**Prank robot that passes for a home-built robot vacuum**

**Who and why**
- We run staff parties and trade-show entertainment, and build our own props.
- We want a cardboard robot vacuum prototype that cleans nothing. It roams among guests, flashes its eyes and screams.
- One is built a year. Our own crew transports, charges and mends it.

**What it must do**
- Show two eyes, a mouth and a name plate, and look hastily patched together from packaging.
- Roam without a driver at 0.2 m/s or faster for 3 hours on a charge.
- Turn away from walls and feet. If it hits something, it must notice and back off.
- Never go over a stair head.
- Carry 0.2 kg of prank gear inside.

**Limits**
- At most 380 mm across and 130 mm high, to run under furniture.
- At most 0.8 kg without the prank gear.
- Dry indoor floors, with sills up to 3 mm.

**Abuse**
- A guest's hand leaning on the name plate: 50 N.
- A knock on the front at roaming speed: 25 N.

**Safety and service**
- One switch on the outside stops everything.
- The battery is charged outside the robot and has its own protection.
- The crew reaches all the works without tools.

**Cost**
- Parts and materials up to 120 euros, with no tooling.

**Workshop and suppliers**
- An event builder's usual shop: paint booth, table saws, 3D printers, CNC router, laser cutter, sewing machines, welding corner, small lathe and electronics bench.
- Sheet merchants, web shops for electronics and hardware, and job shops for metal and plastic parts.

# The design

**1. What the party asks of the structure**

The robot should come to about 0.69 kg, or 6.8 N. Three cases size it:
- A 50 N hand on the name plate, which sits 30 mm ahead of the axle.
- A 25 N knock on the nose. At 0.25 m/s the robot holds 0.5 × 0.69 × 0.25² = 0.022 J.
- A hard stop at a stair head.

**2. A round body on two driven wheels**

A steered axle needs room to turn and would trap the robot in corners. Two driven wheels on the drum's middle line let a 320 mm drum spin on the spot, within a 346 mm circle set by the eyes' free edges. The 65 mm wheels stand 220 mm apart, with a 16 mm ball caster 120 mm behind them. The battery lies aft to load the caster.

A second caster in front would give four supports, and a sill could then lift the tyres. Two nylon glides go there instead, 87 mm ahead of the axle and 4.5 mm off the floor. They touch only when the nose dips by 4.5/87, or 3°. The skirt's foremost points, at the mouth's corners, then drop 138 × 4.5/87 = 7.1 mm of their 8 mm.

**3. A shell that lifts off a deck**

A closed box with a bottom lid would mean turning the robot over for every repair. Here a 2 mm deck carries the drive, the battery and the controls, and the shell lifts off it. Eight hook-and-loop coins hold the shell down. Two brackets key it in notches of the deck, so it returns to the same place. A hatch in the top gives access to the plugs first.

**4. Card that looks like a carton**

Corrugated board crushes under an M3 nut and kinks when rolled. Solid card from 0.5 to 2 mm takes slots, folds and screws better. Triangular notches about 7.5 mm apart along the wall's upper edge imitate open flutes.

The patched look also makes the pieces small. Five wall strips, none longer than about 265 mm, and four top panels meet at visible seams with white tape and glue smears. The 85 mm eyes nearly fill the wall's height. Each touches the drum along one line, so its inner edge stands free.

**5. The hand goes down posts, not through the top**

For a free 1.5 mm top over 318 mm, the formula for small sags gives 2.5 × 50 × 159² / (16π × 930) ≈ 68 mm, with card at 3 GPa. As the card also stretches, the real sag would be much less, but the top is clearly too thin to stand alone. Three folded posts stand under it, two of them under the name plate, so each of these takes about 25 N.

The hand tips the nose onto the glides: (50 × 30 − 6.8 × 13)/87 = 16 N, or 8 N each. The tyres carry the other 41 N, about 20 N each.

That load tries to fold the wheels upward. A folded cradle joins both motors, with two upright ribs across it. With the glides' share, the moment between the posts is 20 × 110 + 8 × 55 − 25 × 40 = 1,640 N·mm. At their 12 mm waist the two 2 mm ribs alone would see 1,640/(2 × 48) = 17 MPa, which is high for card. They are therefore glued along the cradle's floor, and floor and deck share the load. The waist leaves room for the control board.

**6. Drive**

Metal gear motors with encoders would use up much of the budget, and random roaming needs no position. Two hobby gear motors, 48:1 with plastic gears, are enough to drive it:
- Force: at 1.0 kg, the mass limit plus gear, rolling takes about 0.05 × 9.8 = 0.5 N. At their rated 0.02 N·m the motors give 2 × 0.02/0.0325 = 1.2 N.
- Stalled, at 0.08 N·m each, they push with 4.9 N, about what the tyres can grip.
- Speed: 200 rpm free is 0.68 m/s. The controller throttles it to about 0.25 m/s.
- Shaft: under the hand, bending where the flats begin is 20 × 16.5 = 330 N·mm. Over a section modulus of 10.4 mm³ that is 32 MPa, about half of what acetal yields at. With the hand at the plate's right end, 53 mm off the middle, that tyre carries about 38 N and its shaft sees 38 × 16.5/10.4 = 60 MPa, close to yield.

Each motor is tilted 12°, motor end up, so that a spanner reaches the lower nut. The wheel slots are 72 mm long and reach 9.5 mm past the tyre outboard, so a wheel slides off its shaft and lifts out.

**7. Seeing walls and stairs**

An ultrasonic sensor looks out through the mouth's pink lining, which also hides the works and holds the speaker. A bumper ring would spoil the face and add switches. What the beam misses should be felt as a rise in motor current.

Two infrared sensors look at the floor 100 mm ahead of the axle, in line with the tyres. With the centre of mass an estimated 13 mm behind the axle and 44 mm up, the caster stays down to 9.81 × 13/44 = 2.9 m/s². From 0.68 m/s that takes 80 mm, plus 9 mm for a 13 ms delay.

Without sensors behind, the robot could back over a stair head. Three more therefore look down through windows in the deck: one in line with each tyre, 88 mm behind the axle, and one 29 mm behind the caster. That last distance limits the speed, as the 89 mm from top speed would carry the caster over the edge. The controller therefore never reverses faster than 0.25 m/s. Braking at the same 2.9 m/s², which at 1.0 kg takes 2.9 N of the tyres' 4.9 N of grip, it stops in 0.25²/(2 × 2.9) = 11 mm, plus 3 mm for the delay.

Flat on the deck, these sensors' lenses would be 3.7 mm off the floor, and they see nothing nearer than 5 mm. Three 2 mm card risers under each lift them to 9.7 mm.

**8. Power and wiring**

A protected 7.4 V, 2.2 Ah pack at about 0.6 A, plus 15 mA for the rear floor sensors, gives 3.6 hours when new. It feeds a 4 A fuse, then a rocker switch in the rear wall that cuts drives and logic together. Bought controller and driver modules stand on a plain hand-soldered board.

The rear floor sensors' leads run under the board and stay on the deck. The lamp and front floor-sensor wires form one harness that stays on the shell in open clips. Its plug and the switch's are pulled through the hatch. Two black leads run down the outside as part of the joke.

**9. Making it**

- Flat card pieces: laser-cut, with no tooling for a single robot.
- Wall strips and seam straps: laser-cut, then rolled over a form.
- Tabs, posts, cradle, caster bridge, floor brackets, lining and palate: laser-cut, then folded over a form. Most have an inside radius of one card thickness; the lining has 6 mm.
- Pieces standing in the deck: 10 mm tongues in slots with 0.5 mm play, which glue fills.
- Control board: FR4, with leaded parts only.
- Bought: motors, wheels, caster, glides, modules, sensors, speaker, lamps, sockets, clips, pack, switch, tape and fasteners.

**10. Assembly and service**

1. Stand the motor plates in the deck, then glue in the cradle and ribs.
2. Bolt on the motors and fit the wheels.
3. Glue the caster's bridge up through the deck and bolt on the caster.
4. Fit the standoffs and control board, then posts and glides.
5. Glue sensor and speaker to the lining and set it in its slots. Glue the rear floor sensors and their risers to the deck, then strap in the pack.
6. Build the shell upside down: top panels, ring, tabs, wall strips and straps, then the uvula lamp, front floor sensors, coins and switch, and last the eyes with their lamps.
7. Lower the shell, add tapes, name card and hatch, and plug in.

To charge, unplug through the hatch, lift the shell and open the pack's strap.

**11. Check against the brief**

- Size: met, about 333 mm of 380 mm across at an eye's free edge and 116 mm of 130 mm high over the hatch.
- Mass: met on estimate. The budget was 0.60 kg; the parts add up to about 0.69 kg, or 0.71 kg with the two extra range sensors, of the 0.8 kg allowed. To be weighed.
- Speed: met by calculation, 0.25 m/s against the 0.2 m/s asked.
- Three hours: 3.6 hours by calculation, or 3.4 with the 30 mA of the extra range sensors; to be tested with an aged pack. Below 3 × 0.645 = 1.94 Ah, 88% of new, it falls short, and the pack must be replaced or a larger one chosen.
- Prank gear, 0.2 kg: met, on free deck beside the pack; nothing holds it there, so the crew must tape it down, and keep it off the right rear floor sensor's lead, which crosses there.
- Hand, 50 N: to be tested; the cradle's ribs are the weak spot. At the plate's right end they alone would see 38 × 70/96 = 28 MPa, and the shaft is close to yield, so stronger ribs and a metal shaft must be worked out first.
- Knock, 25 N: to be tested on the wall above the mouth.
- Sills, 3 mm: to be tested. The glides clear 4.5 mm, an estimated 3.6 mm once the card sags. Sagged, they also touch at the foot of a ramp of 3.6/87, or about 2.4°.
- Walls and feet: to be tested straight ahead, missed at the sides. Objects beside the beam are found only by hitting them, and whether the motor current shows each hit is also to be tested. A second and a third range sensor, angled to left and right, must cover the rest of the drum's width; their places have to be worked out, and they take room in the face.
- Stair head: to be tested forward, backward and turning. Forward, 89 mm of the 100 mm is used from top speed; backward, 14 mm of the 29 mm behind the caster is used from 0.25 m/s.
- Face and patched look: met, with two 85 mm eyes, a 170 mm mouth, a 108 × 50 mm name plate and taped seams; the name has still to go on its blank label.
- Flashing eyes: each red lamp gets 13 mA of its rated 20 mA from the controller; the effect is to be tested.
- Scream: to be tested among guests; its series resistor leaves the small speaker less than 0.1 W. If the party drowns it, an amplifier and a stronger speaker are needed.
- Stop switch, protected pack, outside charging and tool-free access: met.
- Dry floors: met; the card is uncoated and must stay dry.
- Cost: not costed. Card, hobby motors, bought modules and the lack of tooling serve it, but the three rear floor sensors and the two extra range sensors add to it, so the parts must be priced before release.

I haven't yet put the two extra range sensors, the stronger ribs or the metal shafts into the model below. They hold up its release, and the stair tests do so above all, because a robot falling downstairs can hurt someone.

design.py (build123d, millimetres) builds the pieces and their assembly, and ends with product, the parts list, where each made piece names the folder of its shop programs. Its other words: bodies: what moves as one, the first standing still; joins: how the copies of a body hold; joints: a tree, each at 0 in the pose drawn; holds_by: the pair that keeps a setting, or hand, or load; stops: copies that meet at the end of a range; couples: gears, screws, belts and cables; rolls: how it runs on the floor; cables: drawn only; order: each copy with the way it comes from, and how far; show: about six seconds of the product at work; along: threaded on before the wire is fixed; flexes: a piece that bends as the hinge; in_place: wound, tied or threaded where it sits; yearly: how many are made in a year; spec: the ratings, loads, sizes and flows of such a product; drives: what moves each axis; tools: tool points with their payload. Part 1 of 2:

FILE: design.py
"""Michael a two-wheeled prank robot in a cardboard drum. The mouth faces -y; its left is +x."""

from math import asin, cos, degrees, radians, sin, sqrt, tan

from build123d import *


# ---------------------------------------------------------------- board and card
WALL_CARD, TOP_CARD, DECK_CARD, TRIM_CARD = 1, 1.5, 2, 2
STRAP_CARD, LIGHT_CARD, BRACKET_CARD, PLATE_CARD = 0.5, 1, 1.5, 2  # folded at a radius of one thickness
PAPER = 0.2
TAPE_WIDTH, TAPE = 48, 0.2
M3_HOLE = 3.4
TONGUE, TONGUE_LEAD, SLOT_PLAY = 10, 0.8, 0.5  # what stands on the deck is located by tongues in its slots, and glue fills the play

# ---------------------------------------------------------------- drum (bearings count from the mouth toward +x)
DRUM_R = 160
SKIRT_Z, TOP_Z = 8, 102
WALL_TOP = TOP_Z - TOP_CARD
INSIDE_R = DRUM_R - WALL_CARD
RIGHT_SEAM, FRONT_SEAM = -75, -20
LEFT_SEAM, REAR_SEAM = -RIGHT_SEAM, 133  # the rear one on each side
SEAM_GAP = 0.6
CHEEK_SPAN, FRONT_SPAN = (RIGHT_SEAM, FRONT_SEAM), (FRONT_SEAM, LEFT_SEAM)
SIDE_SPAN, REAR_SPAN = (LEFT_SEAM, REAR_SEAM), (REAR_SEAM, 360 - REAR_SEAM)
FLUTE_PITCH, FLUTE_WIDTH, FLUTE_DEPTH = 7.5, 6, 1.5  # the row of open flutes round the rim is pinked into the wall's upper edge
MOUTH_WIDTH, MOUTH_HEIGHT = 170, 56  # along the wall
MOUTH_R = 88
STRAP_LAP, STRAP_HEIGHT, STRAP_LEVELS = 30, 20, (30, 70)  # straps behind the seams, the lower ones above the leads' holes
RING_WIDTH = 8  # a ring under the top is the wall's pilot, and the top its shoulder
TAB_WIDTH, TAB_LEG = 14, 18  # each tab reaches from a notch in the ring down the wall to the deck
TAB_BEARINGS = (-153, -118, -92, -39, 39, 92, 118, 153)
TAB_R = sqrt(INSIDE_R**2 - (TAB_WIDTH / 2) ** 2)
COIN_D, COIN_THICKNESS = 13, 2.5  # a mated hook-and-loop coin under each tab
SWITCH_Z, SWITCH_HOLE = 60, (19.2, 12.9)  # standard cut-out of a 21 x 15 rocker switch, in the rear wall

# ---------------------------------------------------------------- hot glue that shows in the joints
SMEAR_RISE, SMEAR_SINK = 0.2, 0.1  # how high a smear stands for its width, and how far its section is sunk in the card
RIM_JOINT = WALL_TOP - FLUTE_DEPTH
CHEEK_SMEAR = ((-35, 1), (-33.5, 4), (-32, 4.5), (-30.5, 2.5), (-29, 1.5), (-27.5, 1.5), (-26, 4.5), (-24.5, 4), (-23, 2.5), (-21.5, 2), (-20.5, 1))  # bearing and width
FRONT_SMEAR = ((-8, 1), (-6.5, 3.5), (-5, 5), (-3.5, 3.5), (-2, 2), (-0.5, 1))
SEAM_SMEAR = ((97, 1), (94, 4.5), (91, 6), (88, 4), (85, 2), (81, 1.5), (77, 2), (73, 1.5), (69, 2), (65, 1.5), (61, 1.5), (58, 3), (56, 3), (54, 1))  # height and width
MOUTH_SMEAR = ((-5, 63.5, 1), (-4, 65, 2.5), (-3, 67, 3), (-2, 68, 2), (-1, 69.5, 1.5), (0, 70.5, 2.5), (1, 69.5, 1))  # bearing, height and width
SIDE_SMEAR_BEARING, SIDE_SMEAR = -89, ((98, 1), (95, 3), (92, 2.5), (89, 3), (86, 2.5), (83, 2.5), (80, 1))
TOP_SMEAR = ((-155, 1), (-149, 2.5), (-143, 2), (-137, 2.5), (-131, 2), (-125, 3), (-119, 2), (-113, 1))  # along the cross seam, and width

# ---------------------------------------------------------------- top (places in the frame of its seams)
TOP_TURN = -24
CROSS_SEAM_Y, FRONT_SEAM_X = -30, -35
REAR_SEAM_X = -81  # under the short tape
FRONT_SEAM_GAP = 2
SPLICE, SPLICE_Y = (24, 74), -105  # under the open seam
CROSS_SPLICE, CROSS_SPLICE_X = (170, 26), -52  # under the long seam
LONG_TAPE_LENGTH, LONG_TAPE_AT = 248, (17, -44)
SHORT_TAPE_LENGTH = 126
SHORT_TAPE_AT = (REAR_SEAM_X, LONG_TAPE_AT[1] + (TAPE_WIDTH + SHORT_TAPE_LENGTH) / 2)
NAME_CARD, NAME_CARD_AT = (108, 50), (9, -29)
HATCH_SLOPE, HINGE_AT, HINGE_LENGTH = 8, (-3, 82), 70
HATCH_LENGTH, HATCH_SIDES = 85, (-46, 58)  # the flap, measured from the middle of its hinge
HATCH_LEFT_CLIP, HATCH_RIGHT_CLIP, HATCH_STEP = 62, (5, 30), 9  # its corners are clipped, and its rear edge steps forward beside the hinge
HINGE_HEIGHT = HATCH_LENGTH * sin(radians(HATCH_SLOPE))
HATCH_SWING = 180 + HATCH_SLOPE  # right over, until its edge lies against the back
HATCH_OPENING, HATCH_OPENING_AT = (80, 68), (5, 36)
CHEEK_LENGTH, CHEEK_LAND = 62, 1  # a wedge on each side of the opening carries the flap
CURB_HEIGHT = HINGE_HEIGHT - PLATE_CARD * tan(radians(HATCH_SLOPE))
HINGE_TAPE_LENGTH, HINGE_TAPE_LAP = 64, 11
LEAD_BEARING, LEAD_R, LEAD_HOLE = 83, 149, 3
LEAD_FOOT_BEARING, LEAD_FOOT_Z, LEAD_LOOP_R = 69, 25, 6  # where each lead goes back in through the wall, under its loop
CLIP, CLIP_DROP, CLIP_BORE, CLIP_GAP = (12, 12, 7), 4, 3, 1.5  # open clips hold the shell's leads up under the top
CLIP_R, EYE_CLIP_PITCH, EYE_CLIP_Y = 108, 18, -80

# ---------------------------------------------------------------- eyes
EYE_D, PUPIL_D = 85, 70
EYE_BEARING, EYE_SHIFT, EYE_Z = 56, 18, 58.5  # where the disc touches the wall, and its centre from there toward the mouth
SQUINT, SQUINT_ANGLE = 9, 26  # the pupil lies toward the mouth and down
LED_HOLE, EYE_LEAD_HOLE = 3.6, 6  # the red point in the pupil is a lamp
LED_D, LED_FLANGE, LED_LENGTH, LED_PITCH, LED_WIRE = 5, 5.8, 8.6, 2.5, 0.5
LED_DROP, LED_LEAN, LED_REACH = 1, 5, 4  # it is bent down to lie on the pupil, under its hole; its leads reach so far in
LED_SQUINT = 13  # its hole lies a little farther that way than the pupil's centre
LED_SHIFT = EYE_SHIFT + LED_SQUINT * cos(radians(SQUINT_ANGLE))
LED_Z = EYE_Z - LED_SQUINT * sin(radians(SQUINT_ANGLE))
LED_BEARING = EYE_BEARING - degrees(asin(LED_SHIFT / DRUM_R))

# ---------------------------------------------------------------- deck and mouth
DECK_R = INSIDE_R - 1  # the shell lifts off over it
DECK_Z = 10.5
DECK_TOP = DECK_Z + DECK_CARD
BOW_BEARING, BOW_REACH, BOW_R = -5, 129, 300  # its front edge is bowed in, from one corner of the mouth to the other
DECK_TAPE_LENGTH = 26
LINING_Y, LINING_BACK, LINING_END, LINING_WING_Y, LINING_TIP_Y = -108, 36, 72, -127, -140  # a pink lining stands behind the mouth and fills its left corner
LINING_HEIGHT, LINING_R, LINING_TONGUE_PITCH = 52, 6, 40
PALATE_WIDTH, PALATE_HEIGHT, PALATE_FOOT, PALATE_Z = 28, 22, 11, 59  # a pink hanger behind the crown of the arch holds the uvula
PALATE_R = sqrt(INSIDE_R**2 - (PALATE_WIDTH / 2) ** 2)
UVULA_D, UVULA_FLANGE, UVULA_LENGTH, UVULA_INSET = 8, 9, 11, 4  # the orange tip is an 8 mm lamp
UVULA_LEADS = 6
POST = (20, 10)  # web and flanges of a folded channel
POST_PLACES = ((-40, -40), (40, -40), (-55, 85))
GLIDE_D, GLIDE_HEIGHT, GLIDE_WEB = 25, 6, 3  # two glides take the nose in a hard stop or under a hand; at rest they clear a low sill
GLIDE_PITCH, GLIDE_Y = 110, -87

# ---------------------------------------------------------------- drive
WHEEL_D, WHEEL_WIDTH, RIM_D, TRACK = 65, 26, 52, 220
AXLE_Z = WHEEL_D / 2
WHEEL_SLOT, WHEEL_SLOT_X = (40, 72), 112.5  # with room outboard to draw the wheel off its shaft
HUB_WEB, HUB_SCREW_D, HUB_SCREW_LENGTH, HUB_PILOT = 2, 2.2, 6.5, 1.7  # a tapping screw into the shaft's end
GEARBOX_WIDTH, GEARBOX_HEIGHT, GEARBOX_NOSE, GEARBOX_TAIL, GEARBOX_WALL = 18.8, 22, -11, 26, 1.2  # TT gear motor
SHAFT_D, SHAFT_FLATS, SHAFT_REACH = 5.4, 3.7, 18.3  # its standard double-D shaft
FIXING_Y, FIXING_PITCH = 20.6, 17.5  # its two M3 holes
GEAR_PIN_Y, GEAR_PIN_D = 12, 2
MOTOR_D, MOTOR_FLATS, CAN_LENGTH, CAP_LENGTH = 20, 15, 21, 4  # size 130
CAP_Y = GEARBOX_TAIL + CAN_LENGTH
TAG_X, TAG_Y, TAG_Z = -11, CAP_Y + 2, 6
WHEEL_GAP, HUB_GAP = 4.5, 1  # from the gearbox to the tyre and to the hub's boss
GEARBOX_X = (TRACK - WHEEL_WIDTH - GEARBOX_WIDTH) / 2 - WHEEL_GAP
CRADLE_X = GEARBOX_X - GEARBOX_WIDTH / 2 - PLATE_CARD  # the outer face of each upright
CRADLE_LENGTH, CRADLE_HEIGHT, CRADLE_SHAFT_HOLE = 60, 40, 8
MOTOR_TILT = 12  # motor end up, so that a spanner fits the lower nut
CRADLE_FLOOR = DECK_TOP + BRACKET_CARD
MOTOR_PLATE_LENGTH, PLATE_TONGUE_PITCH = 56, 36  # the plates' tongues set the line of the axle
RIB_Y, RIB_WAIST, RIB_SHOULDER, RIB_CROWN = 9, 12, 52, 4  # the ribs carry the wheels' moment from side to side
RIB_EAR = 6  # each end of a rib drops this deep into a notch of the cradle and its plate
CASTER_Y, CASTER_HEIGHT, CASTER_BALL_D, CASTER_CUP_D = 120, 25, 16, 21
CASTER_FLANGE, CASTER_FLANGE_THICKNESS, CASTER_PITCH = 30, 2.5, 22
CASTER_HOLE = (48, 42)
BRIDGE_FOOT = 14
CASTER_BRIDGE_Z = DECK_Z - PLATE_CARD  # its feet bear up against the deck
CASTER_BRIDGE = (40, 40, CASTER_HEIGHT - CASTER_BRIDGE_Z)  # span, width and rise

# ---------------------------------------------------------------- electrics
GRID = 2.54  # the modules and all leaded parts stand on the grid of perfboard
PCB, PCB_THICKNESS, PCB_CORNER = (80, 60), 1.6, 3
PCB_PITCH, PCB_HOLE, STANDOFF = (70, 50), 3.2, 25  # its screws also locate the cradle on the deck
PCB_TOP = CRADLE_FLOOR + STANDOFF + PCB_THICKNESS
NANO_AT, NANO_ROWS, NANO_PINS = (-6 * GRID, 0), 6 * GRID, 15
DRIVER_AT, DRIVER_ROWS, DRIVER_PINS = (7 * GRID, -GRID / 2), 4 * GRID, 8  # DRV8833 carrier module
XH_PITCH, XH_HEIGHT = 2.5, 10  # JST XH, mated
VH_PITCH, VH_HEIGHT = 3.96, 16.5  # JST VH, mated
XT30_PITCH, XT30_HEIGHT = 5, 16  # XT30, mated
PICO_PITCH, PICO_HEIGHT = 1.25, 5.7  # Molex PicoBlade, mated
SOCKETS = {  # place and turn on the board, pitch and height. Only the two motors share a type; the first three lie under the hatch
    "battery": (23, 24, 0, XT30_PITCH, XT30_HEIGHT),
    "switch": (9, 23, 0, VH_PITCH, VH_HEIGHT),
    "shell": (-15, 25, 0, XH_PITCH, XH_HEIGHT),
    "left motor": (33, 2, -90, XH_PITCH, XH_HEIGHT),
    "right motor": (33, -8, -90, XH_PITCH, XH_HEIGHT),
    "range": (-15, -25, 180, XH_PITCH, XH_HEIGHT),
    "speaker": (-27, -25, 0, PICO_PITCH, PICO_HEIGHT),
    "rear floor": (11, -25, 180, XH_PITCH, XH_HEIGHT),
}
PACK, PACK_AT = (68, 37, 19), (20, 72)  # two 18650 cells side by side, aft to load the caster
PACK_STRAP_WIDTH, PACK_STRAP, STRAP_SLOT = 20, 1, (22, 2)  # the strap runs through two slots of the deck
SENSOR_Z = 32  # the range sensor and the speaker sit behind holes in the lining
SONAR_CAN_D, SONAR_PITCH, CRYSTAL, CRYSTAL_DROP = 16, 26, (10.4, 4.2), 6.5  # HC-SR04
SONAR_PLAY = 0.5
SPEAKER_D, SPEAKER_HOLE = 28, 23
FLOOR_SENSOR, FLOOR_SENSOR_BODY = (21.6, 8.9, 1.6), (13.6, 7, 8)  # Sharp GP2Y0D805 on its carrier; it sees the floor from 5 to 50 mm
FLOOR_BEARING = 48  # each front floor sensor hangs in the shell, straight ahead of its tyre, and looks through a notch in the deck
FLOOR_BRACKET = (19, 24, 20)  # reach, width and rise; its legs key the shell in that notch
FLOOR_BRACKET_R = sqrt(INSIDE_R**2 - (FLOOR_BRACKET[1] / 2) ** 2)
KEY_PLAY, KEY_LEAD = 0.6, 3
REAR_SENSOR_PLACES = ((TRACK / 2, 88), (-TRACK / 2, 88), (0, 149))  # on the deck, behind each tyre and behind the caster
SENSOR_RISER, SENSOR_WINDOW, RISER_PLIES = (26, 13), (14.6, 8), 3  # the risers keep the floor out of the sensors' blind first 5 mm

LOW = (Align.CENTER, Align.CENTER, Align.MIN)
HIGH = (Align.CENTER, Align.CENTER, Align.MAX)


# ================================================================ sections and plans
def around(bearing, radius, z=0):
    """A point of the drum."""
    return Vector(radius * sin(radians(bearing)), -radius * cos(radians(bearing)), z)


def facing(bearing, radius, z):
    """An upright plane that faces outward there."""
    return Plane(around(bearing, radius, z), x_dir=around(bearing + 90, 1), z_dir=around(bearing, 1))


def radial(bearing, radius, z=0):
    """A place of the drum, with x pointing outward."""
    return Pos(around(bearing, radius, z)) * Rot(Z=bearing - 90)


def folded(line, radius, thickness):
    """The section of a sheet whose middle follows a line of corners, bent to an inside radius."""
    with BuildSketch() as section:
        with BuildLine():
            middle = FilletPolyline(*line, radius=radius + thickness / 2, mode=Mode.PRIVATE)
            faces = [middle.offset_2d(thickness / 2, side=side, closed=False) for side in (Side.LEFT, Side.RIGHT)]
            add(faces)
            for end in (line[0], line[-1]):
                Line(*(face.vertices().sort_by_distance(end)[0] for face in faces))
        make_face()
    return section.sketch


def wall_ends(span):
    gap = degrees(SEAM_GAP / 2 / DRUM_R)
    return span[0] + gap, span[1] - gap


def flute_bearings(span):
    """The notches in the upper edge of one wall strip."""
    start, end = wall_ends(span)
    count = round(radians(end - start) * DRUM_R / FLUTE_PITCH)
    return [start + (k + 0.5) * (end - start) / count for k in range(count)]


FLUTE = ((-FLUTE_WIDTH / 2, 0), (0, -FLUTE_DEPTH), (FLUTE_WIDTH / 2, 0))
MOUTH_CENTRE_Z = SKIRT_Z + MOUTH_HEIGHT - MOUTH_R
MOUTH_SPREAD = tan(MOUTH_WIDTH / 2 / DRUM_R) / sqrt(1 - (1 - MOUTH_HEIGHT / MOUTH_R) ** 2)


def ring_section(ends, outer, thickness):
    """The section of a sheet rolled between two bearings."""
    with BuildSketch() as section:
        with BuildLine():
            arcs = [CenterArc((0, 0), r, ends[0] - 90, ends[1] - ends[0]) for r in (outer, outer - thickness)]
            for at in (0, 1):
                Line(arcs[0] @ at, arcs[1] @ at)
        make_face()
    return section.sketch


def wall_openings():
    """The mouth, cut square to the curved wall, the holes for the leads and the switch's cut-out."""
    with BuildPart() as openings:
        for reach in (DRUM_R - 40, DRUM_R + 10):
            with BuildSketch(facing(0, reach, MOUTH_CENTRE_Z)):
                Circle(MOUTH_R)
                scale(by=(MOUTH_SPREAD * reach / MOUTH_R, 1, 1))
        loft(ruled=True)
        with Locations(facing(LED_BEARING, DRUM_R, LED_Z), facing(-LED_BEARING, DRUM_R, LED_Z)):
            Cylinder(EYE_LEAD_HOLE / 2, 4 * WALL_CARD)
        with Locations(facing(LEAD_FOOT_BEARING, DRUM_R, LEAD_FOOT_Z), facing(-LEAD_FOOT_BEARING, DRUM_R, LEAD_FOOT_Z)):
            Cylinder(LEAD_HOLE / 2, 4 * WALL_CARD)
        with Locations(facing(180, DRUM_R, SWITCH_Z)):
            Box(*SWITCH_HOLE, 4 * WALL_CARD)
    return openings.part


def bridge_line(size, card):
    leg, foot, crown = (size[0] + card) / 2, card / 2, size[2] + card / 2
    return [(-leg - BRIDGE_FOOT, foot), (-leg, foot), (-leg, crown), (leg, crown), (leg, foot), (leg + BRIDGE_FOOT, foot)]


def angle_line(foot, height, card):
    """An upright with its back at x = 0, on a foot toward -x."""
    return [(-foot, card / 2), (-card / 2, card / 2), (-card / 2, height)]


def tongue():
    """It hangs from y = 0 through the deck, with a lead-in at each corner."""
    with BuildSketch() as outline:
        Rectangle(TONGUE, DECK_CARD, align=(Align.CENTER, Align.MAX))
        chamfer(outline.vertices().group_by(Axis.Y)[0], TONGUE_LEAD)
    return outline.sketch


TAB_LINE = angle_line(TAB_LEG, WALL_TOP - DECK_TOP - COIN_THICKNESS, LIGHT_CARD)
PALATE_LINE = angle_line(PALATE_FOOT, PALATE_HEIGHT, LIGHT_CARD)
FLOOR_CROWN = FLOOR_BRACKET[2] + BRACKET_CARD / 2
FLOOR_LEGS = (BRACKET_CARD / 2 - FLOOR_BRACKET[0], -BRACKET_CARD / 2)
FLOOR_BRACKET_LINE = [(FLOOR_LEGS[0], 0), (FLOOR_LEGS[0], FLOOR_CROWN), (FLOOR_LEGS[1], FLOOR_CROWN), (FLOOR_LEGS[1], 0)]
CASTER_BRIDGE_LINE = bridge_line(CASTER_BRIDGE, PLATE_CARD)
CRADLE_LINE = [(s * (CRADLE_X - BRACKET_CARD / 2), z) for s, z in ((-1, CRADLE_HEIGHT), (-1, BRACKET_CARD / 2), (1, BRACKET_CARD / 2), (1, CRADLE_HEIGHT))]
POST_LINE = [(-POST[0] / 2, -POST[1]), (-POST[0] / 2, 0), (POST[0] / 2, 0), (POST[0] / 2, -POST[1])]
LINING_LINE = [(-LINING_END, LINING_WING_Y), (-LINING_BACK, LINING_Y), (LINING_BACK, LINING_Y), (LINING_END, LINING_WING_Y), (LINING_END, LINING_TIP_Y)]
BOW_CENTRE = around(BOW_BEARING, BOW_REACH + BOW_R)
STRAP_ENDS = (-degrees(STRAP_LAP / INSIDE_R), degrees(STRAP_LAP / INSIDE_R))


def on_lining(leg):
    """The middle of one straight of the lining, at the sensors' height over the deck, facing out of the mouth."""
    start, end = Vector(LINING_LINE[leg]), Vector(LINING_LINE[leg + 1])
    return Plane((start + end) / 2 + Vector(0, 0, SENSOR_Z - DECK_TOP), x_dir=end - start, z_dir=(end - start).cross(Vector(0, 0, 1)))


SPEAKER_FACE, SONAR_FACE = on_lining(0), on_lining(1)


# ================================================================ wall
def wall_strip(span):
    with BuildPart() as part:
        extrude(Plane.XY.offset(SKIRT_Z) * ring_section(wall_ends(span), DRUM_R, WALL_CARD), amount=WALL_TOP - SKIRT_Z, dir=(0, 0, 1))
        add(wall_openings(), mode=Mode.SUBTRACT)
        with BuildSketch(*(facing(bearing, DRUM_R, WALL_TOP) for bearing in flute_bearings(span))):
            Polygon(*FLUTE, align=None)
        extrude(amount=2 * WALL_CARD, both=True, mode=Mode.SUBTRACT)
    return part.part


def make_cheek_wall():
    return wall_strip(CHEEK_SPAN)


def make_front_wall():
    return wall_strip(FRONT_SPAN)


def make_side_wall():
    return wall_strip(SIDE_SPAN)


def make_rear_wall():
    return wall_strip(REAR_SPAN)


def make_seam_strap():
    with BuildPart() as part:
        extrude(ring_section(STRAP_ENDS, INSIDE_R, STRAP_CARD), amount=STRAP_HEIGHT, dir=(0, 0, 1))
    return part.part


def make_rim_ring():
    """Notched for the tabs."""
    with BuildPart() as part:
        with BuildSketch():
            Circle(INSIDE_R)
            Circle(INSIDE_R - RING_WIDTH, mode=Mode.SUBTRACT)
            with Locations(*(radial(bearing, TAB_R) for bearing in TAB_BEARINGS)):
                Rectangle(2 * LIGHT_CARD, TAB_WIDTH + SLOT_PLAY, mode=Mode.SUBTRACT)
        extrude(amount=TOP_CARD)
    return part.part


def make_tab():
    with BuildPart() as part:
        extrude(Plane.XZ * folded(TAB_LINE, LIGHT_CARD, LIGHT_CARD), amount=TAB_WIDTH / 2, both=True)
    return part.part


def make_floor_bracket():
    """A hood over the floor sensor. Its legs end level with the skirt, pointed to find the deck's notch."""
    with BuildPart() as part:
        extrude(Plane.XZ * folded(FLOOR_BRACKET_LINE, BRACKET_CARD, BRACKET_CARD), amount=FLOOR_BRACKET[1] / 2, both=True)
        chamfer(part.edges().filter_by(Axis.X).group_by(Axis.Z)[0], KEY_LEAD)
    return part.part


# ================================================================ top
def top_panel(x_from, x_to, y_from, y_to):
    """The part of the top between its seams."""
    with BuildPart() as part:
        with BuildSketch():
            Circle(DRUM_R)
            with Locations((x_from, y_from)):
                Rectangle(x_to - x_from, y_to - y_from, align=Align.MIN, mode=Mode.INTERSECT)
            with Locations(*(around(side * LEAD_BEARING - TOP_TURN, LEAD_R) for side in (1, -1))):
                Circle(LEAD_HOLE / 2, mode=Mode.SUBTRACT)
            with Locations(HATCH_OPENING_AT):
                RectangleRounded(*HATCH_OPENING, 4, mode=Mode.SUBTRACT)
        extrude(amount=TOP_CARD)
    return part.part


def make_brow_panel():
    return top_panel(-2 * DRUM_R, FRONT_SEAM_X - FRONT_SEAM_GAP / 2, -2 * DRUM_R, CROSS_SEAM_Y - SEAM_GAP / 2)


def make_front_panel():
    return top_panel(FRONT_SEAM_X + FRONT_SEAM_GAP / 2, 2 * DRUM_R, -2 * DRUM_R, CROSS_SEAM_Y - SEAM_GAP / 2)


def make_side_panel():
    return top_panel(-2 * DRUM_R, REAR_SEAM_X - SEAM_GAP / 2, CROSS_SEAM_Y + SEAM_GAP / 2, 2 * DRUM_R)


def make_rear_panel():
    return top_panel(REAR_SEAM_X + SEAM_GAP / 2, 2 * DRUM_R, CROSS_SEAM_Y + SEAM_GAP / 2, 2 * DRUM_R)


def oblong(size, thickness):
    with BuildPart() as part:
        with BuildSketch():
            Rectangle(*size)
        extrude(amount=thickness)
    return part.part


def make_top_splice():
    return oblong(SPLICE, STRAP_CARD)


def make_cross_splice():
    return oblong(CROSS_SPLICE, STRAP_CARD)


def make_name_card():
    return oblong(NAME_CARD, TRIM_CARD)


def make_name_label():
    return oblong(NAME_CARD, PAPER)


def make_hatch():
    """The hinge runs along x, at y = 0."""
    (left, right), end, (clip_x, clip_y) = HATCH_SIDES, HINGE_LENGTH / 2, HATCH_RIGHT_CLIP
    with BuildPart() as part:
        with BuildSketch():
            Polygon((left, -HATCH_LENGTH), (right, -HATCH_LENGTH), (right, -HATCH_STEP - clip_y), (right - clip_x, -HATCH_STEP),
                    (end, -HATCH_STEP), (end, 0), (-end, 0), (left, -HATCH_LEFT_CLIP), align=None)
        extrude(amount=TOP_CARD)
    return part.part


def make_hatch_cheek():
    """A wedge under the flap, with the hinge at x = 0."""
    rear, front = ((-run, HINGE_HEIGHT - run * tan(radians(HATCH_SLOPE))) for run in (HATCH_STEP, HATCH_STEP + CHEEK_LENGTH))
    with BuildPart() as part:
        with BuildSketch():
            Polygon((front[0], 0), (rear[0], 0), rear, front, align=None)
        extrude(amount=PLATE_CARD)
    return part.part


def make_hatch_back():
    with BuildPart() as part:
        with BuildSketch():
            Rectangle(HINGE_LENGTH, CURB_HEIGHT, align=(Align.CENTER, Align.MIN))
        extrude(amount=PLATE_CARD)
    return part.part


# ================================================================ face
def eye_disc(thickness):
    """With the lamp's hole on +x."""
    with BuildPart() as part:
        with BuildSketch():
            Circle(EYE_D / 2)
            with Locations((LED_SQUINT, 0)):
                Circle(LED_HOLE / 2, mode=Mode.SUBTRACT)
        extrude(amount=thickness)
    return part.part


def make_eye():
    return eye_disc(TRIM_CARD)


def make_eye_white():
    return eye_disc(PAPER)


def make_pupil():
    with BuildPart() as part:
        with BuildSketch():
            Circle(PUPIL_D / 2)
            with Locations((LED_SQUINT - SQUINT, 0)):
                Circle(LED_HOLE / 2, mode=Mode.SUBTRACT)
        extrude(amount=PAPER)
    return part.part


def make_mouth_lining():
    """It stands on the deck, shuts the works off from the mouth, and carries the range sensor and the speaker."""
    with BuildPart() as part:
        extrude(folded(LINING_LINE, LINING_R, LIGHT_CARD), amount=LINING_HEIGHT, dir=(0, 0, 1))
        with BuildSketch(Plane.XZ.offset(-LINING_Y)):
            with GridLocations(LINING_TONGUE_PITCH, 0, 2, 1):
                add(tongue())
        extrude(amount=LIGHT_CARD / 2, both=True)
        with BuildSketch(SONAR_FACE):
            with GridLocations(SONAR_PITCH, 0, 2, 1):
                Circle(SONAR_CAN_D / 2 + SONAR_PLAY)
            with Locations((0, -CRYSTAL_DROP)):
                Rectangle(SONAR_PITCH, CRYSTAL[1] + 2 * SONAR_PLAY)
        with BuildSketch(SPEAKER_FACE):
            Circle(SPEAKER_HOLE / 2)
        extrude(amount=LIGHT_CARD, both=True, mode=Mode.SUBTRACT)
    return part.part


def make_palate():
    with BuildPart() as part:
        extrude(Plane.XZ * folded(PALATE_LINE, LIGHT_CARD, LIGHT_CARD), amount=PALATE_WIDTH / 2, both=True)
        with Locations((-UVULA_INSET, 0, LIGHT_CARD)):
            Hole(LED_HOLE / 2)
    return part.part


# ================================================================ deck and what stands on it
def make_deck():
    with BuildPart() as part:
        with BuildSketch():
            Circle(DECK_R)
            with Locations(BOW_CENTRE):
                Circle(BOW_R, mode=Mode.SUBTRACT)
            with GridLocations(2 * WHEEL_SLOT_X, 0, 2, 1):
                RectangleRounded(*WHEEL_SLOT, 3, mode=Mode.SUBTRACT)
            with Locations((0, CASTER_Y)):
                Rectangle(*CASTER_HOLE, mode=Mode.SUBTRACT)
            with Locations(*(radial(side * FLOOR_BEARING, FLOOR_BRACKET_R - KEY_PLAY) for side in (1, -1))):
                Rectangle(2 * FLOOR_BRACKET[0], FLOOR_BRACKET[1] + KEY_PLAY, mode=Mode.SUBTRACT)
            with Locations((GLIDE_PITCH / 2, GLIDE_Y), (-GLIDE_PITCH / 2, GLIDE_Y), *GridLocations(*PCB_PITCH, 2, 2)):
                Circle(M3_HOLE / 2, mode=Mode.SUBTRACT)
            with GridLocations(2 * CRADLE_X + PLATE_CARD, PLATE_TONGUE_PITCH, 2, 2):
                Rectangle(PLATE_CARD + SLOT_PLAY, TONGUE + SLOT_PLAY, mode=Mode.SUBTRACT)
            with Locations(*POST_PLACES, (LINING_TONGUE_PITCH / 2, LINING_Y), (-LINING_TONGUE_PITCH / 2, LINING_Y)):
                Rectangle(TONGUE + SLOT_PLAY, LIGHT_CARD + SLOT_PLAY, mode=Mode.SUBTRACT)
            with Locations(PACK_AT):
                with GridLocations(0, PACK[1] + STRAP_SLOT[1], 1, 2):
                    Rectangle(*STRAP_SLOT, mode=Mode.SUBTRACT)
            with Locations(*REAR_SENSOR_PLACES):
                Rectangle(*SENSOR_WINDOW, mode=Mode.SUBTRACT)
        extrude(amount=DECK_CARD)
    return part.part


def make_post():
    with BuildPart() as part:
        extrude(folded(POST_LINE, LIGHT_CARD, LIGHT_CARD), amount=WALL_TOP - DECK_TOP, dir=(0, 0, 1))
        extrude(Plane.XZ * tongue(), amount=LIGHT_CARD / 2, both=True)
    return part.part


def upright_cuts():
    """Holes for the shaft's inner end and the two screws, and notches for the ribs' ears, above the deck."""
    with BuildSketch() as cuts:
        with Locations(Pos(Y=AXLE_Z - DECK_TOP) * Rot(Z=MOTOR_TILT)):
            Circle(CRADLE_SHAFT_HOLE / 2)
            with Locations((FIXING_Y, FIXING_PITCH / 2), (FIXING_Y, -FIXING_PITCH / 2)):
                Circle(M3_HOLE / 2)
        with Locations((RIB_Y, CRADLE_HEIGHT), (-RIB_Y, CRADLE_HEIGHT)):
            Rectangle(PLATE_CARD + SLOT_PLAY, 2 * RIB_EAR)
    return cuts.sketch


def make_motor_cradle():
    with BuildPart() as part:
        extrude(Plane.XZ * folded(CRADLE_LINE, BRACKET_CARD, BRACKET_CARD), amount=CRADLE_LENGTH / 2, both=True)
        extrude(Plane.YZ * upright_cuts(), amount=CRADLE_X, both=True, mode=Mode.SUBTRACT)
        with Locations((0, 0, BRACKET_CARD)):
            with GridLocations(*PCB_PITCH, 2, 2):
                Hole(M3_HOLE / 2)
    return part.part


def make_motor_plate():
    with BuildPart() as part:
        with BuildSketch():
            Rectangle(MOTOR_PLATE_LENGTH, CRADLE_HEIGHT, align=(Align.CENTER, Align.MIN))
            with GridLocations(PLATE_TONGUE_PITCH, 0, 2, 1):
                add(tongue())
            add(upright_cuts(), mode=Mode.SUBTRACT)
        extrude(amount=PLATE_CARD)
    return part.part


def make_cradle_rib():
    """Let down in the middle for the board; clipped where the cradle bends, with an ear at each end."""
    end, ear, top = CRADLE_X - BRACKET_CARD, CRADLE_X + PLATE_CARD, CRADLE_HEIGHT - BRACKET_CARD
    half = [(end - BRACKET_CARD, 0), (end, BRACKET_CARD), (end, top - RIB_EAR), (ear, top - RIB_EAR), (ear, top), (end - RIB_CROWN, top), (RIB_SHOULDER, RIB_WAIST)]
    with BuildPart() as part:
        with BuildSketch():
            Polygon(*half, *((-x, y) for x, y in reversed(half)), align=None)
        extrude(amount=PLATE_CARD)
    return part.part


def make_caster_bridge():
    with BuildPart() as part:
        extrude(Plane.XZ * folded(CASTER_BRIDGE_LINE, PLATE_CARD, PLATE_CARD), amount=CASTER_BRIDGE[1] / 2, both=True)
        with GridLocations(CASTER_PITCH, CASTER_PITCH, 2, 2):
            Hole(M3_HOLE / 2)
    return part.part


def make_sensor_riser():
    """A frame under a rear floor sensor, whose body hangs through it."""
    with BuildPart() as part:
        with BuildSketch():
            Rectangle(*SENSOR_RISER)
            Rectangle(*SENSOR_WINDOW, mode=Mode.SUBTRACT)
        extrude(amount=PLATE_CARD)
    return part.part


def make_control_board():
    with BuildPart() as part:
        with BuildSketch():
            RectangleRounded(*PCB, PCB_CORNER)
            with GridLocations(*PCB_PITCH, 2, 2):
                Circle(PCB_HOLE / 2, mode=Mode.SUBTRACT)
            for name, hole in (("battery", 1.8), ("switch", 1.7)):  # for the heavy sockets' pins
                x, y, turn, pitch, _ = SOCKETS[name]
                with Locations(Pos(x, y) * Rot(Z=turn)):
                    with GridLocations(pitch, 0, 2, 1):
                        Circle(hole / 2, mode=Mode.SUBTRACT)
        extrude(amount=PCB_THICKNESS)
    return part.part


# ================================================================ bought: gear motor (output along x, motor toward +y)
def motor_outline(y, play=0):
    with BuildSketch(Plane.XZ.offset(-y)) as outline:
        Circle(MOTOR_D / 2 + play)
        Rectangle(MOTOR_FLATS + 2 * play, 2 * MOTOR_D, mode=Mode.INTERSECT)
    return outline.sketch


def stepped(steps, bore=0):
    """A turned piece along x from (from, to, diameter) steps."""
    with BuildPart() as part:
        with BuildSketch():
            for start, end, d in steps:
                with Locations((start, bore / 2)):
                    Rectangle(end - start, (d - bore) / 2, align=Align.MIN)
        revolve(axis=Axis.X)
    return part.part


def make_gearbox_case():
    length, half = GEARBOX_TAIL - GEARBOX_NOSE, GEARBOX_WIDTH / 2
    with BuildPart() as part:
        with BuildSketch(Plane.YZ) as body:
            with Locations((GEARBOX_NOSE, 0)):
                Rectangle(length, GEARBOX_HEIGHT, align=(Align.MIN, Align.CENTER))
            fillet(body.vertices().group_by(Axis.X)[0], 4)
        extrude(amount=half)
        with BuildSketch(Plane.YZ) as room:
            with Locations(((GEARBOX_NOSE + GEARBOX_TAIL) / 2, 0)):
                RectangleRounded(length - 2 * GEARBOX_WALL, GEARBOX_HEIGHT - 2 * GEARBOX_WALL, 2.8)
            with Locations((FIXING_Y, FIXING_PITCH / 2), (FIXING_Y, -FIXING_PITCH / 2)):
                Circle(2.3, mode=Mode.SUBTRACT)
        extrude(amount=half - GEARBOX_WALL, mode=Mode.SUBTRACT)
        with Locations((0, GEARBOX_TAIL, 0)):
            Box(half - 0.7, 12, GEARBOX_HEIGHT, align=(Align.MIN, Align.MIN, Align.CENTER))  # motor pocket
        extrude(motor_outline(GEARBOX_TAIL, 0.02), amount=-12, mode=Mode.SUBTRACT)
        with Locations((0, GEARBOX_NOSE, 0)):
            Box(1.3, 5.5, 5.5, align=(Align.MIN, Align.MAX, Align.CENTER))  # lug
        with Locations((0, GEARBOX_TAIL, 0)):
            Cylinder(3.02, 2 * GEARBOX_WALL, rotation=(90, 0, 0), mode=Mode.SUBTRACT)
        with BuildSketch(Plane.YZ):
            Circle(SHAFT_D / 2 + 0.04)
            with Locations((FIXING_Y, FIXING_PITCH / 2), (FIXING_Y, -FIXING_PITCH / 2)):
                Circle(1.6)
            with Locations((GEARBOX_NOSE - 2.8, 0)):
                Circle(1.4)
        extrude(amount=half, mode=Mode.SUBTRACT)
        with BuildSketch(Plane.YZ):
            with Locations((GEAR_PIN_Y, 0)):
                Circle(GEAR_PIN_D / 2)
        extrude(amount=half - 0.4, mode=Mode.SUBTRACT)
    return part.part


def make_gearbox_lid():
    with BuildPart() as part:
        add(mirror(make_gearbox_case(), Plane.YZ, mode=Mode.PRIVATE))
    return part.part


def make_gear_pin():
    return stepped([(0.4 - GEARBOX_WIDTH / 2, GEARBOX_WIDTH / 2 - 0.4, GEAR_PIN_D)])


def make_crown_gear():
    return stepped([(-8.1, -3.9, 7.8), (-3.9, -2.1, 16), (-2.1, 2.2, 3.8)], GEAR_PIN_D + 0.08)


def make_second_gear():
    """32 and 16 teeth, free on the output shaft."""
    return stepped([(-8.1, -7.6, 7.2), (-7.6, -5.1, 16), (-5.1, 2.2, 7.2), (2.2, 4.9, 7.8)], SHAFT_D + 0.08)


def make_third_gear():
    """32 and 12 teeth."""
    return stepped([(2.3, 4.4, 16), (4.4, 8.1, 5.8)], GEAR_PIN_D + 0.08)


def make_output_shaft():
    """With its gear of 36 teeth."""
    with BuildPart() as part:
        add(stepped([(-SHAFT_REACH, 5, SHAFT_D), (5, 8.1, 18), (8.1, SHAFT_REACH, SHAFT_D)]))
        chamfer(part.edges().group_by(Axis.X)[0] + part.edges().group_by(Axis.X)[-1], 0.4)
        flat = SHAFT_REACH - GEARBOX_WIDTH / 2 - HUB_GAP
        with BuildSketch(Plane.XZ):
            with GridLocations(2 * SHAFT_REACH - flat, SHAFT_FLATS + 2, 2, 2):
                Rectangle(flat, 2)
        extrude(amount=SHAFT_D, both=True, mode=Mode.SUBTRACT)
        with Locations(Plane.YZ.offset(SHAFT_REACH)):
            Hole(HUB_PILOT / 2, HUB_SCREW_LENGTH)
    return part.part


def make_motor_can():
    """The steel can with its two magnets and its front bush."""
    with BuildPart() as part:
        extrude(motor_outline(GEARBOX_TAIL), amount=-CAN_LENGTH)
        with Locations(Plane.XZ.offset(-GEARBOX_TAIL)):
            Cylinder(3, 1.6, align=LOW)
            Hole(1.02)
        with Locations(Plane.XZ.offset(-CAP_Y)):
            Cylinder(6.8, CAN_LENGTH - 1, align=LOW, mode=Mode.SUBTRACT)
    return part.part


def make_motor_cap():
    """The brush cap with the rear bush and two solder tags."""
    with BuildPart() as part:
        extrude(motor_outline(CAP_Y), amount=-CAP_LENGTH)
        with Locations(Plane.XZ.offset(-CAP_Y - CAP_LENGTH)):
            Cylinder(5, 2, align=HIGH)
        with Locations(Plane.XZ.offset(-CAP_Y)):
            Cylinder(5, 2.5, align=HIGH, mode=Mode.SUBTRACT)
            Cylinder(1.02, 5.5, align=HIGH, mode=Mode.SUBTRACT)
        with Locations((TAG_X, TAG_Y, TAG_Z), (TAG_X, TAG_Y, -TAG_Z)):
            Box(-TAG_X - 6, 2, 0.4, align=(Align.MIN, Align.CENTER, Align.CENTER))
    return part.part


def make_motor_rotor():
    """Along x from the can's front face: pinion of 8 teeth, shaft, windings, stack and commutator."""
    return stepped([(-9, -5, 4), (-5, 1.1, 1.96), (1.1, 2, 4), (2, 5, 10), (5, 15, 12.8), (15, 18, 10), (18, 23.4, 4.4), (23.4, 26.3, 1.96)])


def make_motor_strap():
    inner, end = GEARBOX_WIDTH - 1.4, CAP_Y + CAP_LENGTH + 2
    with BuildPart() as part:
        with BuildSketch():
            with Locations((0, GEARBOX_TAIL + 4)):
                Rectangle(inner + 1.2, end - GEARBOX_TAIL - 3.4, align=(Align.CENTER, Align.MIN))
                Rectangle(inner, end - GEARBOX_TAIL - 4, align=(Align.CENTER, Align.MIN), mode=Mode.SUBTRACT)
        extrude(amount=4, both=True)
    return part.part


# ================================================================ bought: wheel, caster and glide
def make_wheel_hub():
    boss, nose = -WHEEL_WIDTH / 2 - WHEEL_GAP + HUB_GAP, 8
    screw_seat = GEARBOX_X + SHAFT_REACH + HUB_WEB - TRACK / 2
    with BuildPart() as part:
        with BuildSketch(Plane.YZ):
            Circle(RIM_D / 2)
            Circle(RIM_D / 2 - 1.6, mode=Mode.SUBTRACT)
        extrude(amount=WHEEL_WIDTH / 2 - 0.5, both=True)
        with BuildSketch(Plane.YZ):
            with PolarLocations(0, 5):
                Rectangle(RIM_D / 2 - 1, 5, align=(Align.MIN, Align.CENTER))
        extrude(amount=6)
        with BuildSketch(Plane.YZ.offset(boss)):
            Circle(5)
        extrude(amount=nose - boss)
        with BuildSketch(Plane.YZ.offset(boss)):  # socket for the double-D shaft, 0.04 tight
            Circle(SHAFT_D / 2 - 0.02)
            Rectangle(SHAFT_D, SHAFT_FLATS - 0.04, mode=Mode.INTERSECT)
        extrude(amount=SHAFT_REACH - GEARBOX_WIDTH / 2 - HUB_GAP, mode=Mode.SUBTRACT)
        with Locations(Plane.YZ.offset(nose)):
            CounterBoreHole(HUB_SCREW_D / 2 + 0.1, 2.6, nose - screw_seat)
    return part.part


def make_tyre():
    with BuildPart() as part:
        with BuildSketch() as section:
            with Locations((0, RIM_D / 2)):
                Rectangle(WHEEL_WIDTH, (WHEEL_D - RIM_D) / 2, align=(Align.CENTER, Align.MIN))
            fillet(section.vertices().group_by(Axis.Y)[-1], 4)
        revolve(axis=Axis.X)
        with BuildSketch(Plane.YZ.offset(2), Plane.YZ.offset(-2 - WHEEL_WIDTH / 2)):  # tread, each side of a plain crown
            with PolarLocations(WHEEL_D / 2, 20, start_angle=9):
                Rectangle(2, 2)
        extrude(amount=WHEEL_WIDTH / 2, mode=Mode.SUBTRACT)
    return part.part


def make_caster_cup():
    """About the ball's centre."""
    top = CASTER_HEIGHT - CASTER_BALL_D / 2
    with BuildPart() as part:
        with BuildSketch(Plane.XY.offset(top)):
            RectangleRounded(CASTER_FLANGE, CASTER_FLANGE, 4)
            with GridLocations(CASTER_PITCH, CASTER_PITCH, 2, 2):
                Circle(M3_HOLE / 2, mode=Mode.SUBTRACT)
        extrude(amount=-CASTER_FLANGE_THICKNESS)
        with Locations((0, 0, top)):
            Cylinder(CASTER_CUP_D / 2, top + 3.5, align=HIGH)
        Sphere(CASTER_BALL_D / 2 + 0.05, mode=Mode.SUBTRACT)
    return part.part


def make_caster_ball():
    with BuildPart() as part:
        Sphere(CASTER_BALL_D / 2)
    return part.part


def make_glide():
    """A dome hanging from z = 0, counterbored for its screw."""
    crown = (GLIDE_D**2 / 4 + GLIDE_HEIGHT**2) / (2 * GLIDE_HEIGHT)
    with BuildPart() as part:
        with BuildSketch(Plane.XZ):
            with BuildLine():
                RadiusArc((GLIDE_D / 2, 0), (3.2, -GLIDE_HEIGHT), crown)
                Polyline((3.2, -GLIDE_HEIGHT), (3.2, -GLIDE_WEB), (M3_HOLE / 2, -GLIDE_WEB), (M3_HOLE / 2, 0), (GLIDE_D / 2, 0))
            make_face()
        revolve(axis=Axis.Z)
    return part.part


# ================================================================ bought: electrics
def make_nano():
    """Arduino Nano on its two pin strips, USB toward -x."""
    with BuildPart() as part:
        with GridLocations(0, NANO_ROWS, 1, 2):
            Box(NANO_PINS * GRID, GRID, 2.5, align=LOW)
        with Locations((0, 0, 2.5)):
            Box(43.2, 17.8, 1.6, align=LOW)
        with Locations((-18.5, 0, 4.1)):
            Box(9.2, 7.6, 4, align=LOW)
        with Locations((-4, 0, 4.1)):
            Box(7, 7, 1.2, rotation=(0, 0, 45), align=LOW)
        with Locations((7, 0, 4.1)):
            Box(3, 6, 2, align=LOW)
    return part.part


def make_motor_driver():
    """The dual H-bridge module on its two pin strips, which run along y."""
    with BuildPart() as part:
        with GridLocations(DRIVER_ROWS, 0, 2, 1):
            Box(GRID, DRIVER_PINS * GRID, 2.5, align=LOW)
        with Locations((0, 0, 2.5)):
            Box(DRIVER_ROWS + GRID, DRIVER_PINS * GRID, 1.6, align=LOW)
        with Locations((0, -1.5, 4.1)):
            Box(4.4, 5, 1.1, align=LOW)
        with Locations((0, 6, 4.1)):
            Box(3.2, 1.6, 1.4, align=LOW)
    return part.part


def socket(ways):
    """A JST XH header with its keyed plug."""
    row = (ways - 1) * XH_PITCH
    with BuildPart() as part:
        with Locations((0, -0.5)):
            Box(row + 4.9, 5.75, 7, align=LOW)
            Box(row + 3.2, 4.1, XH_HEIGHT, align=LOW)
        with Locations((0, 2, 2)):
            with GridLocations(row + 1.6, 0, 2, 1):
                Box(0.8, 1.4, XH_HEIGHT - 2, align=LOW)
    return part.part


def make_two_way_socket():
    return socket(2)


def make_four_way_socket():
    return socket(4)


def make_ten_way_socket():
    return socket(10)


def make_nine_way_socket():
    return socket(9)


def make_battery_socket():
    """An upright XT30 with its plug: square at the plus end, round at the minus end."""
    with BuildPart() as part:
        with BuildSketch() as outline:
            Rectangle(10.2, 5.2)
            fillet(outline.vertices().group_by(Axis.X)[0], 2.4)
        extrude(amount=XT30_HEIGHT)
    return part.part


def make_switch_socket():
    """A JST VH header with its latching plug."""
    with BuildPart() as part:
        with Locations((0, -0.55)):
            Box(VH_PITCH + 3.9, 8.5, 3.2, align=LOW)
        with Locations((0, -1.3)):
            Box(VH_PITCH + 3.9, 7, VH_HEIGHT, align=LOW)
        with Locations((0, 3.2, 5)):
            Box(5, 2, VH_HEIGHT - 6, align=LOW)  # latch
    return part.part


def make_speaker_socket():
    """A Molex PicoBlade header with its keyed plug."""
    with BuildPart() as part:
        with Locations((0, 0.45)):
            Box(PICO_PITCH + 3, 3.2, 4.2, align=LOW)
            Box(PICO_PITCH + 1.7, 2.4, PICO_HEIGHT, align=LOW)
    return part.part


def make_pack():
    with BuildPart() as part:
        with BuildSketch(Plane.YZ):
            with Locations((0, PACK[2] / 2)):
                SlotOverall(PACK[1], PACK[2])
        extrude(amount=PACK[0] / 2, both=True)
    return part.part


def make_pack_strap():
    """Drawn tight round the pack and under the deck."""
    with BuildPart() as part:
        with BuildSketch(Plane.YZ):
            for grow, mode in ((PACK_STRAP, Mode.ADD), (0, Mode.SUBTRACT)):
                with BuildSketch(mode=Mode.PRIVATE) as loop:
                    with Locations((0, -DECK_CARD - grow)):
                        Rectangle(PACK[1] + 2 * grow, PACK[2] + DECK_CARD + 2 * grow, align=(Align.CENTER, Align.MIN))
                    fillet(loop.vertices().group_by(Axis.Y)[-1], PACK[2] / 2 + grow)
                add(loop.sketch, mode=mode)
        extrude(amount=PACK_STRAP_WIDTH / 2, both=True)
    return part.part


def make_range_sensor():
    """HC-SR04, looking along z, with its plug at the upper edge."""
    with BuildPart() as part:
        Box(45, 20, 1.6, align=HIGH)
        with GridLocations(SONAR_PITCH, 0, 2, 1):
            Cylinder(SONAR_CAN_D / 2, 12, align=LOW)
            with Locations((0, 0, 12)):
                Hole(6.3, 1)
        with BuildSketch():
            with Locations((0, -CRYSTAL_DROP)):
                SlotOverall(*CRYSTAL)
        extrude(amount=3.5)
        with Locations((0, -1, -1.6)):
            with GridLocations(14, 0, 3, 1):
                Box(4, 9, 1.5, align=HIGH)
        with Locations((0, 14, -1.6)):
            Box(10.2, 14, 2.5, align=HIGH)
    return part.part


def make_speaker():
    """Facing along z."""
    with BuildPart() as part:
        with BuildSketch(Plane.XZ):
            rim = SPEAKER_D / 2
            Polygon((0, -1.5), (0, -6), (7, -6), (7, -3), (rim, -2), (rim, 0), (rim - 2, 0), (5, -1.5), align=None)
        revolve(axis=Axis.Z)
        with Locations((0, 10, -2)):
            Box(7, 3, 2, align=HIGH)  # solder pads
    return part.part


def make_floor_sensor():
    """A triangulating distance switch on its small board, looking down, with its solder pads at +x."""
    with BuildPart() as part:
        Box(*FLOOR_SENSOR, align=HIGH)
        with Locations((0, 0, -FLOOR_SENSOR[2])):
            Box(*FLOOR_SENSOR_BODY, align=HIGH)
            with Locations((0, 0, -FLOOR_SENSOR_BODY[2])):
                with GridLocations(7, 0, 2, 1):
                    Cylinder(2.4, 0.8, align=HIGH)  # lenses
    return part.part


def make_eye_led():
    """It lies on z = 0 on the flat of its flange, dome toward -y, with its leads bent down through the origin."""
    axis = Plane.XZ.offset(LED_DROP).shift_origin((0, -LED_DROP, LED_D / 2))
    with BuildPart() as part:
        with Locations(axis):
            Cylinder(LED_FLANGE / 2, 1, align=LOW)
        split(bisect_by=Plane.XY)
        with Locations(axis):
            Cylinder(LED_D / 2 - 0.02, LED_LENGTH, align=LOW)
        fillet(part.edges().sort_by(Axis.Y)[0], LED_D / 2 - 0.1)
        with Locations((0, LED_WIRE / 2, (LED_D + LED_WIRE) / 2)):
            with GridLocations(LED_PITCH, 0, 2, 1):
                Box(LED_WIRE, LED_DROP + LED_WIRE, LED_WIRE, align=(Align.CENTER, Align.MAX, Align.MAX))
                Box(LED_WIRE, LED_WIRE, LED_REACH + (LED_D + LED_WIRE) / 2, align=(Align.CENTER, Align.MAX, Align.MAX))
    return part.part

def make_uvula_led():
    """It hangs from z = 0, with its leads up."""
    with BuildPart() as part:
        Cylinder(UVULA_D / 2, UVULA_LENGTH, align=HIGH)
        fillet(part.edges().sort_by(Axis.Z)[0], UVULA_D / 2 - 0.1)
        Cylinder(UVULA_FLANGE / 2, 1.5, align=HIGH)
        with GridLocations(LED_PITCH, 0, 2, 1):
            Box(LED_WIRE, LED_WIRE, UVULA_LEADS, align=LOW)
    return part.part


def make_switch():
    with BuildPart() as part:
        Box(21, 15, 2, align=LOW)
        Box(19, 12.7, 11, align=HIGH)
        with GridLocations(7, 0, 2, 1):
            Box(0.8, 4.8, 17, align=HIGH)
        with BuildSketch(Plane.XZ):
            Polygon((-8.3, 2), (8.3, 2), (8.3, 5), (-8.3, 3), align=None)
        extrude(amount=5, both=True)
    return part.part


# ================================================================ bought: tape and fasteners
def tape(length):
    with BuildPart() as part:
        Box(length, TAPE_WIDTH, TAPE, align=LOW)
    return part.part


def make_long_tape():
    return tape(LONG_TAPE_LENGTH)


def make_short_tape():
    return tape(SHORT_TAPE_LENGTH)


def make_deck_tape():
    """From the foot of the lining forward, trimmed to the deck's edge."""
    with BuildPart() as part:
        with BuildSketch():
            with Locations((0, LINING_Y - LIGHT_CARD)):
                Rectangle(TAPE_WIDTH, DECK_TAPE_LENGTH, align=(Align.CENTER, Align.MAX))
            with Locations(BOW_CENTRE):
                Circle(BOW_R, mode=Mode.SUBTRACT)
        extrude(amount=TAPE)
    return part.part


def make_shell_coin():
    with BuildPart() as part:
        Cylinder(COIN_D / 2, COIN_THICKNESS, align=LOW)
    return part.part


def make_lead_clip():
    """Hanging from z = 0, with its throat along x."""
    with BuildPart() as part:
        Box(*CLIP[:2], 1.5, align=HIGH)
        Box(4, 6, CLIP[2], align=HIGH)
        with Locations(Plane((0, 0, -CLIP_DROP), z_dir=(1, 0, 0))):
            Cylinder(CLIP_BORE / 2, CLIP[0], mode=Mode.SUBTRACT)
        with Locations((0, 0, -CLIP_DROP)):
            Box(CLIP[0], CLIP_GAP, CLIP[2], align=HIGH, mode=Mode.SUBTRACT)
    return part.part


def smear(stations):
    """Hot glue run along a joint of the drum. Each station is a plane across it, with y out of the card, and the width there."""
    with BuildPart() as part:
        for plane, width in stations:
            with BuildSketch(plane):
                with Locations((0, -SMEAR_SINK)):
                    Ellipse(width / 2, width * SMEAR_RISE + SMEAR_SINK)
        loft()
        Cylinder(DRUM_R, TOP_Z, align=LOW, mode=Mode.SUBTRACT)
    return part.part


def level_smear(stations):
    return smear([(Plane(around(bearing, DRUM_R, z), x_dir=(0, 0, 1), z_dir=around(bearing - 90, 1)), width) for bearing, z, width in stations])


def upright_smear(bearing, stations):
    return smear([(Plane(around(bearing, DRUM_R, z), x_dir=around(bearing - 90, 1), z_dir=(0, 0, 1)), width) for z, width in stations])


def rim_smear(stations):
    """It sags from the joint under the rim."""
    return level_smear([(bearing, RIM_JOINT - width / 2, width) for bearing, width in stations])


def make_cheek_smear():
    return rim_smear(CHEEK_SMEAR)


def make_front_smear():
    return rim_smear(FRONT_SMEAR)


def make_mouth_smear():
    return level_smear(MOUTH_SMEAR)


def make_seam_smear():
    return upright_smear(FRONT_SEAM, SEAM_SMEAR)


def make_side_smear():
    return upright_smear(SIDE_SMEAR_BEARING, SIDE_SMEAR)


def make_top_smear():
    """In the frame of the top's seams."""
    return smear([(Plane((x, CROSS_SEAM_Y, TOP_Z), x_dir=(0, 1, 0), z_dir=(1, 0, 0)), width) for x, width in TOP_SMEAR])


def make_hinge_tape():
    """Over the hatch's rear edge and down its back, which faces +x."""
    crest, drop = (TOP_CARD + TAPE / 2) / cos(radians(HATCH_SLOPE)), HINGE_TAPE_LAP * tan(radians(HATCH_SLOPE))
    line = [(TAPE / 2 - HINGE_TAPE_LAP, crest - drop), (TAPE / 2, crest), (TAPE / 2, crest - HINGE_TAPE_LAP)]
    with BuildPart() as part:
        extrude(Plane.XZ * folded(line, TAPE, TAPE), amount=HINGE_TAPE_LENGTH / 2, both=True)
    return part.part


def screw(length):
    """ISO 7045 M3."""
    with BuildPart() as part:
        Cylinder(2.8, 2.4, align=LOW)
        fillet(part.edges().sort_by(Axis.Z)[-1], 1.2)
        Cylinder(1.5, length, align=HIGH)
        with Locations((0, 0, 2.4)):
            with PolarLocations(0, 2, angular_range=180):
                Box(3, 0.7, 1.4, align=HIGH, mode=Mode.SUBTRACT)
    return part.part


def make_motor_screw():
    return screw(30)


def make_frame_screw():
    return screw(12)


def make_hub_screw():
    with BuildPart() as part:
        Cylinder(2.1, 1.8, align=LOW)
        fillet(part.edges().sort_by(Axis.Z)[-1], 0.8)
        Cylinder(HUB_SCREW_D / 2, HUB_SCREW_LENGTH, align=HIGH)
        with Locations((0, 0, 1.8)):
            with PolarLocations(0, 2, angular_range=180):
                Box(2, 0.5, 1, align=HIGH, mode=Mode.SUBTRACT)
    return part.part


def hexagon(height):
    with BuildPart() as part:
        with BuildSketch():
            RegularPolygon(2.75, 6, major_radius=False)
            Circle(1.5, mode=Mode.SUBTRACT)
        extrude(amount=height)
    return part.part


def make_lock_nut():
    with BuildPart() as part:
        add(hexagon(2.4))
        Cylinder(2.6, 4, align=LOW)
        Hole(1.5)
    return part.part


def make_standoff():
    return hexagon(STANDOFF)


WASHER = 0.5


def make_washer():
    with BuildPart() as part:
        Cylinder(3.5, WASHER, align=LOW)
        Hole(1.6)
    return part.part


# ================================================================ places
SIDES = (1, -1)  # left, right
TOP = Rot(Z=TOP_TURN) * Pos(Z=WALL_TOP)
ON_TOP = TOP * Pos(Z=TOP_CARD)
NAME_CARD_PLIES = [ON_TOP * Pos(*NAME_CARD_AT, TAPE + k * TRIM_CARD) for k in range(2)]
CURB = ON_TOP * Pos(*HINGE_AT)
HINGE = CURB * Pos(Z=HINGE_HEIGHT)
CHEEK_XS = [HATCH_OPENING_AT[0] + s * (HATCH_OPENING[0] / 2 + CHEEK_LAND + PLATE_CARD / 2) - HINGE_AT[0] for s in SIDES]
EYE_TURNS = [-90 - s * (90 - SQUINT_ANGLE) for s in SIDES]
EYES = [facing(s * EYE_BEARING, DRUM_R, EYE_Z).location * Pos(X=-s * EYE_SHIFT) * Rot(Z=turn) for s, turn in zip(SIDES, EYE_TURNS)]
PUPILS = [eye * Pos(SQUINT, 0, TRIM_CARD + PAPER) for eye in EYES]
LEDS = [pupil * Pos(LED_SQUINT - SQUINT, 0, PAPER) * Rot(Z=s * LED_LEAN - turn) for pupil, s, turn in zip(PUPILS, SIDES, EYE_TURNS)]
PALATE = radial(0, PALATE_R, PALATE_Z)
UVULA = Pos(0, UVULA_INSET - PALATE_R, PALATE_Z)
SIDE_WALL_TURNS = (0, RIGHT_SEAM - REAR_SEAM)
SIDE_WALLS = [Rot(Z=turn) for turn in SIDE_WALL_TURNS]
